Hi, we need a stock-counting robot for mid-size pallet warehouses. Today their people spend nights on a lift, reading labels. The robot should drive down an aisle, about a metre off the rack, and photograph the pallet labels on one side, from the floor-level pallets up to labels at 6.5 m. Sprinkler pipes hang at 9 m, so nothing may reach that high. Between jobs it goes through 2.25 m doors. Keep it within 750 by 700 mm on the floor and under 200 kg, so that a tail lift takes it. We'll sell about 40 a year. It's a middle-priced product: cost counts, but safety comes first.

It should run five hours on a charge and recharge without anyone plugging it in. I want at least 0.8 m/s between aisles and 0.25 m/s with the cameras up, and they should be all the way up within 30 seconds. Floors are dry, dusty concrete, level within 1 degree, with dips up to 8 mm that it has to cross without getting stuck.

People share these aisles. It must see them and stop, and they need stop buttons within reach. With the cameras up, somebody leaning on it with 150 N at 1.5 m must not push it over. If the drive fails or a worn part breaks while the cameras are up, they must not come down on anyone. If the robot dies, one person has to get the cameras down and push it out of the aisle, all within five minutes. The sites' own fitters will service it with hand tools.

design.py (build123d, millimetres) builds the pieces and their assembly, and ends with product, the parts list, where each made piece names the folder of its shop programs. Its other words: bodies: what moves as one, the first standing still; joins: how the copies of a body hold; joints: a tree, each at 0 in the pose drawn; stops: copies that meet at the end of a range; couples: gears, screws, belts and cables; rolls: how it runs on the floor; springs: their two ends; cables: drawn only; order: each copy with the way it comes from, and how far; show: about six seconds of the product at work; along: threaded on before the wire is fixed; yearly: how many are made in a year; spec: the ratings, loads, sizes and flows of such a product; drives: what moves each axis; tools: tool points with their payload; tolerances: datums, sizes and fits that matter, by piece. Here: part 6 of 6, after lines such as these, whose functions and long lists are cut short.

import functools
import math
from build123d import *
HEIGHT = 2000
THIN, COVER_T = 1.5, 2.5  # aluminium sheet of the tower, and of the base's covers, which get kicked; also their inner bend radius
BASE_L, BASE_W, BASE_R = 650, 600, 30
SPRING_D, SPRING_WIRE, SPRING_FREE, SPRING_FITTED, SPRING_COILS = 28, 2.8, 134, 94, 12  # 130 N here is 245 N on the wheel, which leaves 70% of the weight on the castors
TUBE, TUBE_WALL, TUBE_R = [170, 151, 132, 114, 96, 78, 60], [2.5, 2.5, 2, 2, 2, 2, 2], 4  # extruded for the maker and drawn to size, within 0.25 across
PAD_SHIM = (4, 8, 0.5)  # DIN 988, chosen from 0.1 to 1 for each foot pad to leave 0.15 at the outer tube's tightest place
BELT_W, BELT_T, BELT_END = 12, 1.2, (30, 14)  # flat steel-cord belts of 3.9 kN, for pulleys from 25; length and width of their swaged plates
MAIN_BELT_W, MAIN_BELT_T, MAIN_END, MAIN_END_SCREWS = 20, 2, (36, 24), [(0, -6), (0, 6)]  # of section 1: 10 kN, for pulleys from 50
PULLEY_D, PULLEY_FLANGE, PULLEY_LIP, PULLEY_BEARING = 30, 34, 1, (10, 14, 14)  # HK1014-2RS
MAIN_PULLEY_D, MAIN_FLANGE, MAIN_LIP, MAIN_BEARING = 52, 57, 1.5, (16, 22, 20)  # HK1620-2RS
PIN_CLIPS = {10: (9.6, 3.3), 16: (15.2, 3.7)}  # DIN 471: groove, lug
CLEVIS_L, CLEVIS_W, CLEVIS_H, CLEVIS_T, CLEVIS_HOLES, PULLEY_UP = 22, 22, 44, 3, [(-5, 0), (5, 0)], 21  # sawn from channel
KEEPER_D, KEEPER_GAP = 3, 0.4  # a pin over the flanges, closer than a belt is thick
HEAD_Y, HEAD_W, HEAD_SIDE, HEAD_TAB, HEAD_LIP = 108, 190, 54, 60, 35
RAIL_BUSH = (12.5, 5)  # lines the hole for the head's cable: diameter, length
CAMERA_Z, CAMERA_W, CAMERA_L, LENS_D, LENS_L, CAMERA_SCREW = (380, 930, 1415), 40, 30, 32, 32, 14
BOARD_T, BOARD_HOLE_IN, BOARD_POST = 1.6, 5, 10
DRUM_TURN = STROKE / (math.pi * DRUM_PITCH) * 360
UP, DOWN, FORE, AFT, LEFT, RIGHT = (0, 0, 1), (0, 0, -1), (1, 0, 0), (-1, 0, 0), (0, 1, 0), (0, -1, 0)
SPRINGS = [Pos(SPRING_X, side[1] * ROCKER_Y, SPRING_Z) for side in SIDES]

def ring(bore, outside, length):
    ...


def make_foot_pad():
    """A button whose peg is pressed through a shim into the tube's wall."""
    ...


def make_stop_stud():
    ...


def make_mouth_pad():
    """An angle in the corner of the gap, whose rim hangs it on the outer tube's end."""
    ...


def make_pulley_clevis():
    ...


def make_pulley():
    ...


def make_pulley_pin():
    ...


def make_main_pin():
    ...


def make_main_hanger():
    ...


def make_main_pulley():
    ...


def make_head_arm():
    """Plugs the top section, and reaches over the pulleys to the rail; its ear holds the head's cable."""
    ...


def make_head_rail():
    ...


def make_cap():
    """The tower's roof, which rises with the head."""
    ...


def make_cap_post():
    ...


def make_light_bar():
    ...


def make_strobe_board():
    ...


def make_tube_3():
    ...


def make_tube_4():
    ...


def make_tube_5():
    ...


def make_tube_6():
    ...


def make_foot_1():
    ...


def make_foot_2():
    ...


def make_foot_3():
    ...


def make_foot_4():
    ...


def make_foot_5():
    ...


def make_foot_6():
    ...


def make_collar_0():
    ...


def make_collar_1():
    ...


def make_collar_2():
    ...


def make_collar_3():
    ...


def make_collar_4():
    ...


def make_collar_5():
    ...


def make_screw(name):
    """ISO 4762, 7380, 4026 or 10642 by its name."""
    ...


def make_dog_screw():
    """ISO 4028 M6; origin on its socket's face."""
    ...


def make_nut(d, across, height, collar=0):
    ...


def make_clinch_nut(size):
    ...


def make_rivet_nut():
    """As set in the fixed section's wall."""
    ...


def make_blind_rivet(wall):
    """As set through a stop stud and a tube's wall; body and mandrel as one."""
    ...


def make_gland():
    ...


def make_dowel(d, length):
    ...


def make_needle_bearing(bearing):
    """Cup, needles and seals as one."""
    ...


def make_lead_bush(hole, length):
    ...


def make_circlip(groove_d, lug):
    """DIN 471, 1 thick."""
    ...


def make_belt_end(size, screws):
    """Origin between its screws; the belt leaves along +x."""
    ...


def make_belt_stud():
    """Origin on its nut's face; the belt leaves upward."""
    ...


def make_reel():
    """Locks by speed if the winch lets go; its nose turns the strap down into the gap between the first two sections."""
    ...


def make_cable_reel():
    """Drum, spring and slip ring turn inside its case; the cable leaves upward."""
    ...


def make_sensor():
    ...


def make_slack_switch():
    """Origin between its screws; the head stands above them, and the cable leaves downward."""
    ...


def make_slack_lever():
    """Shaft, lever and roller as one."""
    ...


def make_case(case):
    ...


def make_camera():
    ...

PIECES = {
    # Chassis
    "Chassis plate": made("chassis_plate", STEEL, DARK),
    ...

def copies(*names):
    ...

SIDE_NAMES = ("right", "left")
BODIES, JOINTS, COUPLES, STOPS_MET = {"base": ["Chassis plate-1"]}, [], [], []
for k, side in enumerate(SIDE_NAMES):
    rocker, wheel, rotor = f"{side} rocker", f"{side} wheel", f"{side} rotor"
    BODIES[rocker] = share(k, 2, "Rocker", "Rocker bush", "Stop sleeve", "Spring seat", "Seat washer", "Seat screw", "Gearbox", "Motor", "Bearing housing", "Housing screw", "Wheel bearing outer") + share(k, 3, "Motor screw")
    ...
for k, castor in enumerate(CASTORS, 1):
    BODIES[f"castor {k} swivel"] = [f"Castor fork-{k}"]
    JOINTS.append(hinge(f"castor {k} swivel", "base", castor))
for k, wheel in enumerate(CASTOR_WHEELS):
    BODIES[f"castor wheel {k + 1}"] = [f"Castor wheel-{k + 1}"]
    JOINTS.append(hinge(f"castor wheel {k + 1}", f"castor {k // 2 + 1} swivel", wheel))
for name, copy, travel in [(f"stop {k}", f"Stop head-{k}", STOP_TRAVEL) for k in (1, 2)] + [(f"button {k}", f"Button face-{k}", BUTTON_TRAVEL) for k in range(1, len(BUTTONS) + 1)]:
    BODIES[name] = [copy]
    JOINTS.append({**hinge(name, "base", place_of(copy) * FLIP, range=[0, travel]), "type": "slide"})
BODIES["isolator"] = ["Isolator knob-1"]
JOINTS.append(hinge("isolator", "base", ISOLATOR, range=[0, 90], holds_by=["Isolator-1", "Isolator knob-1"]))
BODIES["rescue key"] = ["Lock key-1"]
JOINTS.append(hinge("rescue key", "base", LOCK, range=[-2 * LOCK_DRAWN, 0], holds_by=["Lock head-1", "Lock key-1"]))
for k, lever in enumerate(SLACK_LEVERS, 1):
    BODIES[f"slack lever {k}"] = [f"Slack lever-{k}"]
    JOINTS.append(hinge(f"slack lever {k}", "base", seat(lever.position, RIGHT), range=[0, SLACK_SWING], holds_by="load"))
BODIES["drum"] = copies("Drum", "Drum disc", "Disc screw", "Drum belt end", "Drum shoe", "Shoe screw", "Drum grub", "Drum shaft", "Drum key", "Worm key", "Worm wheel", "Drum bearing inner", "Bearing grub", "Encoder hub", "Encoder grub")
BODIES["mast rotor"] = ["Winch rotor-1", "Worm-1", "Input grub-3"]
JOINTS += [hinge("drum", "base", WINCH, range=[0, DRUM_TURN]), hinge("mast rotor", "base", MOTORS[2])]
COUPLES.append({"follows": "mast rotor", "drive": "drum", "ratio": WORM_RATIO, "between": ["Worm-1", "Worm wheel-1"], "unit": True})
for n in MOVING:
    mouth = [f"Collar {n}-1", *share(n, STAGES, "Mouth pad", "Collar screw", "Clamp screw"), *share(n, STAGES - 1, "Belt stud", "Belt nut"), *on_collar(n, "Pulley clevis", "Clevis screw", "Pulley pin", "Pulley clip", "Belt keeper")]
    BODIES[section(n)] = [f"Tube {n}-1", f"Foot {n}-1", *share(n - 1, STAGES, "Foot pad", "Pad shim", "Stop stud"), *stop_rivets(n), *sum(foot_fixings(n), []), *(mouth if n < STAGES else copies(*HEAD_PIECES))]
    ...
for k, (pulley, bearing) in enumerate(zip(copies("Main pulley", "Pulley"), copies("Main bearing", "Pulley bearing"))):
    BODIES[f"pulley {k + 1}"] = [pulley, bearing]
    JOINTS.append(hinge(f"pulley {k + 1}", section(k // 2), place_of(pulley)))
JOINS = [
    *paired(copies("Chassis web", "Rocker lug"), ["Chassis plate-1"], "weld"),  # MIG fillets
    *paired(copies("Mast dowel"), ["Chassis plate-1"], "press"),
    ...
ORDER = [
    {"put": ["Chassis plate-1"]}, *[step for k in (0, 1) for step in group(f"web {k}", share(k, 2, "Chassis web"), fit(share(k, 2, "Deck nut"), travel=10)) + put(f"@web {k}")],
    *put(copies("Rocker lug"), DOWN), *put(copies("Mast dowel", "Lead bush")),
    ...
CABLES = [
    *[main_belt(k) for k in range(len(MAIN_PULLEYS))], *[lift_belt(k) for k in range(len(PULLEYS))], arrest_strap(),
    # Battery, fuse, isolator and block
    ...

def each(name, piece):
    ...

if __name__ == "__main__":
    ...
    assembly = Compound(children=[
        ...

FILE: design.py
        *each("Tube 3", make_tube_3()),  # Tube 3
        *each("Tube 4", make_tube_4()),  # Tube 4
        *each("Tube 5", make_tube_5()),  # Tube 5
        *each("Tube 6", make_tube_6()),  # Tube 6
        *each("Foot 1", make_foot_1()),  # Foot 1
        *each("Foot 2", make_foot_2()),  # Foot 2
        *each("Foot 3", make_foot_3()),  # Foot 3
        *each("Foot 4", make_foot_4()),  # Foot 4
        *each("Foot 5", make_foot_5()),  # Foot 5
        *each("Foot 6", make_foot_6()),  # Foot 6
        *each("Collar 0", make_collar_0()),  # Collar 0
        *each("Collar 1", make_collar_1()),  # Collar 1
        *each("Collar 2", make_collar_2()),  # Collar 2
        *each("Collar 3", make_collar_3()),  # Collar 3
        *each("Collar 4", make_collar_4()),  # Collar 4
        *each("Collar 5", make_collar_5()),  # Collar 5
        *each("Foot pad", make_foot_pad()),  # Foot pad
        *each("Pad shim", ring(PAD_SHIM[0] + 0.1, *PAD_SHIM[1:])),  # Pad shim
        *each("Mouth pad", make_mouth_pad()),  # Mouth pad
        *each("Collar screw", make_screw("ISO4026 M6x10")),  # Collar screw
        *each("Clamp screw", make_screw("ISO4026 M6x8")),  # Clamp screw
        *each("Dog screw", make_dog_screw()),  # Dog screw
        *each("Stop stud", make_stop_stud()),  # Stop stud
        *each("First stop rivet", make_blind_rivet(TUBE_WALL[1])),  # First stop rivet
        *each("Stop rivet", make_blind_rivet(TUBE_WALL[2])),  # Stop rivet
        *each("Main belt end", make_belt_end(MAIN_END, MAIN_END_SCREWS)),  # Main belt end
        *each("Belt end", make_belt_end(BELT_END, [(0, 0)])),  # Belt end
        *each("Belt screw", make_screw("ISO10642 M5x16")),  # Belt screw
        *each("Belt stud", make_belt_stud()),  # Belt stud
        *each("Belt nut", make_nut(5, 8, 4.7, 1.5)),  # Belt nut
        *each("Pulley clevis", make_pulley_clevis()),  # Pulley clevis
        *each("Clevis screw", make_screw("ISO7380 M4x12")),  # Clevis screw
        *each("Pulley", make_pulley()),  # Pulley
        *each("Pulley bearing", make_needle_bearing(PULLEY_BEARING)),  # Pulley bearing
        *each("Pulley pin", make_pulley_pin()),  # Pulley pin
        *each("Pulley clip", make_circlip(*PIN_CLIPS[PULLEY_BEARING[0]])),  # Pulley clip
        *each("Belt keeper", make_dowel(KEEPER_D, CLEVIS_W)),  # Belt keeper
        *each("Main hanger", make_main_hanger()),  # Main hanger
        *each("Hanger screw", make_screw("ISO4762 M6x35")),  # Hanger screw
        *each("Main pulley", make_main_pulley()),  # Main pulley
        *each("Main bearing", make_needle_bearing(MAIN_BEARING)),  # Main bearing
        *each("Main pin", make_main_pin()),  # Main pin
        *each("Main clip", make_circlip(*PIN_CLIPS[MAIN_BEARING[0]])),  # Main clip
        *each("Arrest reel", make_reel()),  # Arrest reel
        *each("Cable reel", make_cable_reel()),  # Cable reel
        *each("Reel nut", make_clinch_nut(5)),  # Reel nut
        *each("Reel screw", make_screw("ISO7380 M5x8")),  # Reel screw
        *each("Limit sensor", make_sensor()),  # Limit sensor
        *each("Rivet nut", make_rivet_nut()),  # Rivet nut
        *each("Cable reel screw", make_screw("ISO7380 M4x12")),  # Cable reel screw
        *each("Top sensor screw", make_screw("ISO4762 M4x18")),  # Top sensor screw
        *each("Sensor screw", make_screw("ISO4762 M4x14")),  # Sensor screw
        *each("Slack switch", make_slack_switch()),  # Slack switch
        *each("Slack lever", make_slack_lever()),  # Slack lever
        *each("Slack screw", make_screw("ISO4762 M4x35")),  # Slack screw
        *each("Head arm", make_head_arm()),  # Head arm
        *each("Arm screw", make_screw("ISO7380 M4x10")),  # Arm screw
        *each("Head gland", make_gland()),  # Head gland
        *each("Head rail", make_head_rail()),  # Head rail
        *each("Rail bush", make_lead_bush(*RAIL_BUSH)),  # Rail bush
        *each("Rail screw", make_screw("ISO7380 M5x12")),  # Rail screw
        *each("Camera", make_camera()),  # Camera
        *each("Light bar", make_light_bar()),  # Light bar
        *each("Strobe post", make_nut(3, 5.5, BOARD_POST)),  # Strobe post
        *each("Strobe board", make_strobe_board()),  # Strobe board
        *each("Head hub", make_case("hub")),  # Head hub
        *each("Range sensor", make_case("ranger")),  # Range sensor
        *each("Lookout camera", make_case("lookout")),  # Lookout camera
        *each("Back screw", make_screw("ISO7380 M3x6")),  # Back screw
        *each("Head nut", make_clinch_nut(3)),  # Head nut
        *each("Head screw", make_screw("ISO7380 M3x6")),  # Head screw
        *each("Strobe screw", make_screw("ISO7380 M3x6")),  # Strobe screw
        *each("Cap nut", make_clinch_nut(4)),  # Cap nut
        *each("Cap post", make_cap_post()),  # Cap post
        *each("Cap", make_cap()),  # Cap
        *each("Cap screw", make_screw("ISO7380 M4x8")),  # Cap screw
        *each("Cap post screw", make_screw("ISO4762 M5x25")),  # Cap post screw
        *each("Roof screw", make_screw("ISO7380 M5x12")),  # Roof screw
    ])

product = {
    "name": "Stock-counting robot with a scanning tower",
    "yearly": 40,
    "pieces": PIECES,
    "bodies": BODIES,
    "joins": JOINS,
    "joints": JOINTS,
    "stops": STOPS_MET,
    "couples": COUPLES,
    "springs": [{"copy": f"Rocker spring-{k + 1}", "from": [f"{side} rocker", list(SPRINGS[k].position)], "to": ["base", list(SPRINGS[k].position + Vector(0, 0, SPRING_FITTED))]} for k, side in enumerate(SIDE_NAMES)],
    "rolls": {"along": FORE, "wheels": [[f"{side} wheel", f"Tyre-{k + 1}"] for k, side in enumerate(SIDE_NAMES)] + [[f"castor wheel {k}", copy] for k, copy in enumerate(copies("Castor wheel"), 1)]},
    # 0.64 N m (1.9 peak) through 20:1 at 90%, and through 300:1 at 45%; the peaks are the drives' current limits.
    # At full height the drums need 55 N m for the weight and the cable reel's pull, and about 70 with the friction of pads and pulleys.
    # The wheels' spring brakes give 300 N with the rolling drag: they stop the robot from 1 m/s in 0.3 m, and hold it on 18%.
    "drives": [{"joint": f"{side} wheel", "by": [f"Motor-{k + 1}", f"Motor rotor-{k + 1}"], "rated": 11.5, "peak": 30, "speed": 764, "brake": True} for k, side in enumerate(SIDE_NAMES)]
    + [{"joint": "drum", "by": ["Winch motor-1", "Winch rotor-1"], "rated": 86, "peak": 100, "speed": 60, "brake": True}],
    "tools": [{"on": "Camera-2", "at": [0, -HEAD_Y - THIN - CAMERA_L - LENS_L, CAMERA_Z[1]], "payload_kg": 4}],
    "cables": CABLES,
    "order": ORDER,
    "tolerances": {"together": [["Chassis plate", "Mast foot"]]},  # both dowel holes are reamed through the foot and the welded chassis, bolted together; the two stay a pair
    "show": [{"move": {"roll": 500}, "seconds": 1.5}, {"move": {"drum": 0.6 * DRUM_TURN}, "seconds": 2}, {"move": {"roll": 900}, "light": True, "seconds": 1.5}, {"move": {"drum": 0}, "seconds": 1.5}],
    # With the castors trailing the worst way, the uphill ones lift at 17 degrees stowed; with the mast right up, at 9 along the aisle and 8 across it.
    "spec": {"size": [BASE_L, BASE_W, HEIGHT], "grams": 150000, "volts": 25.6, "watts": 250, "run_hours": 5},
}
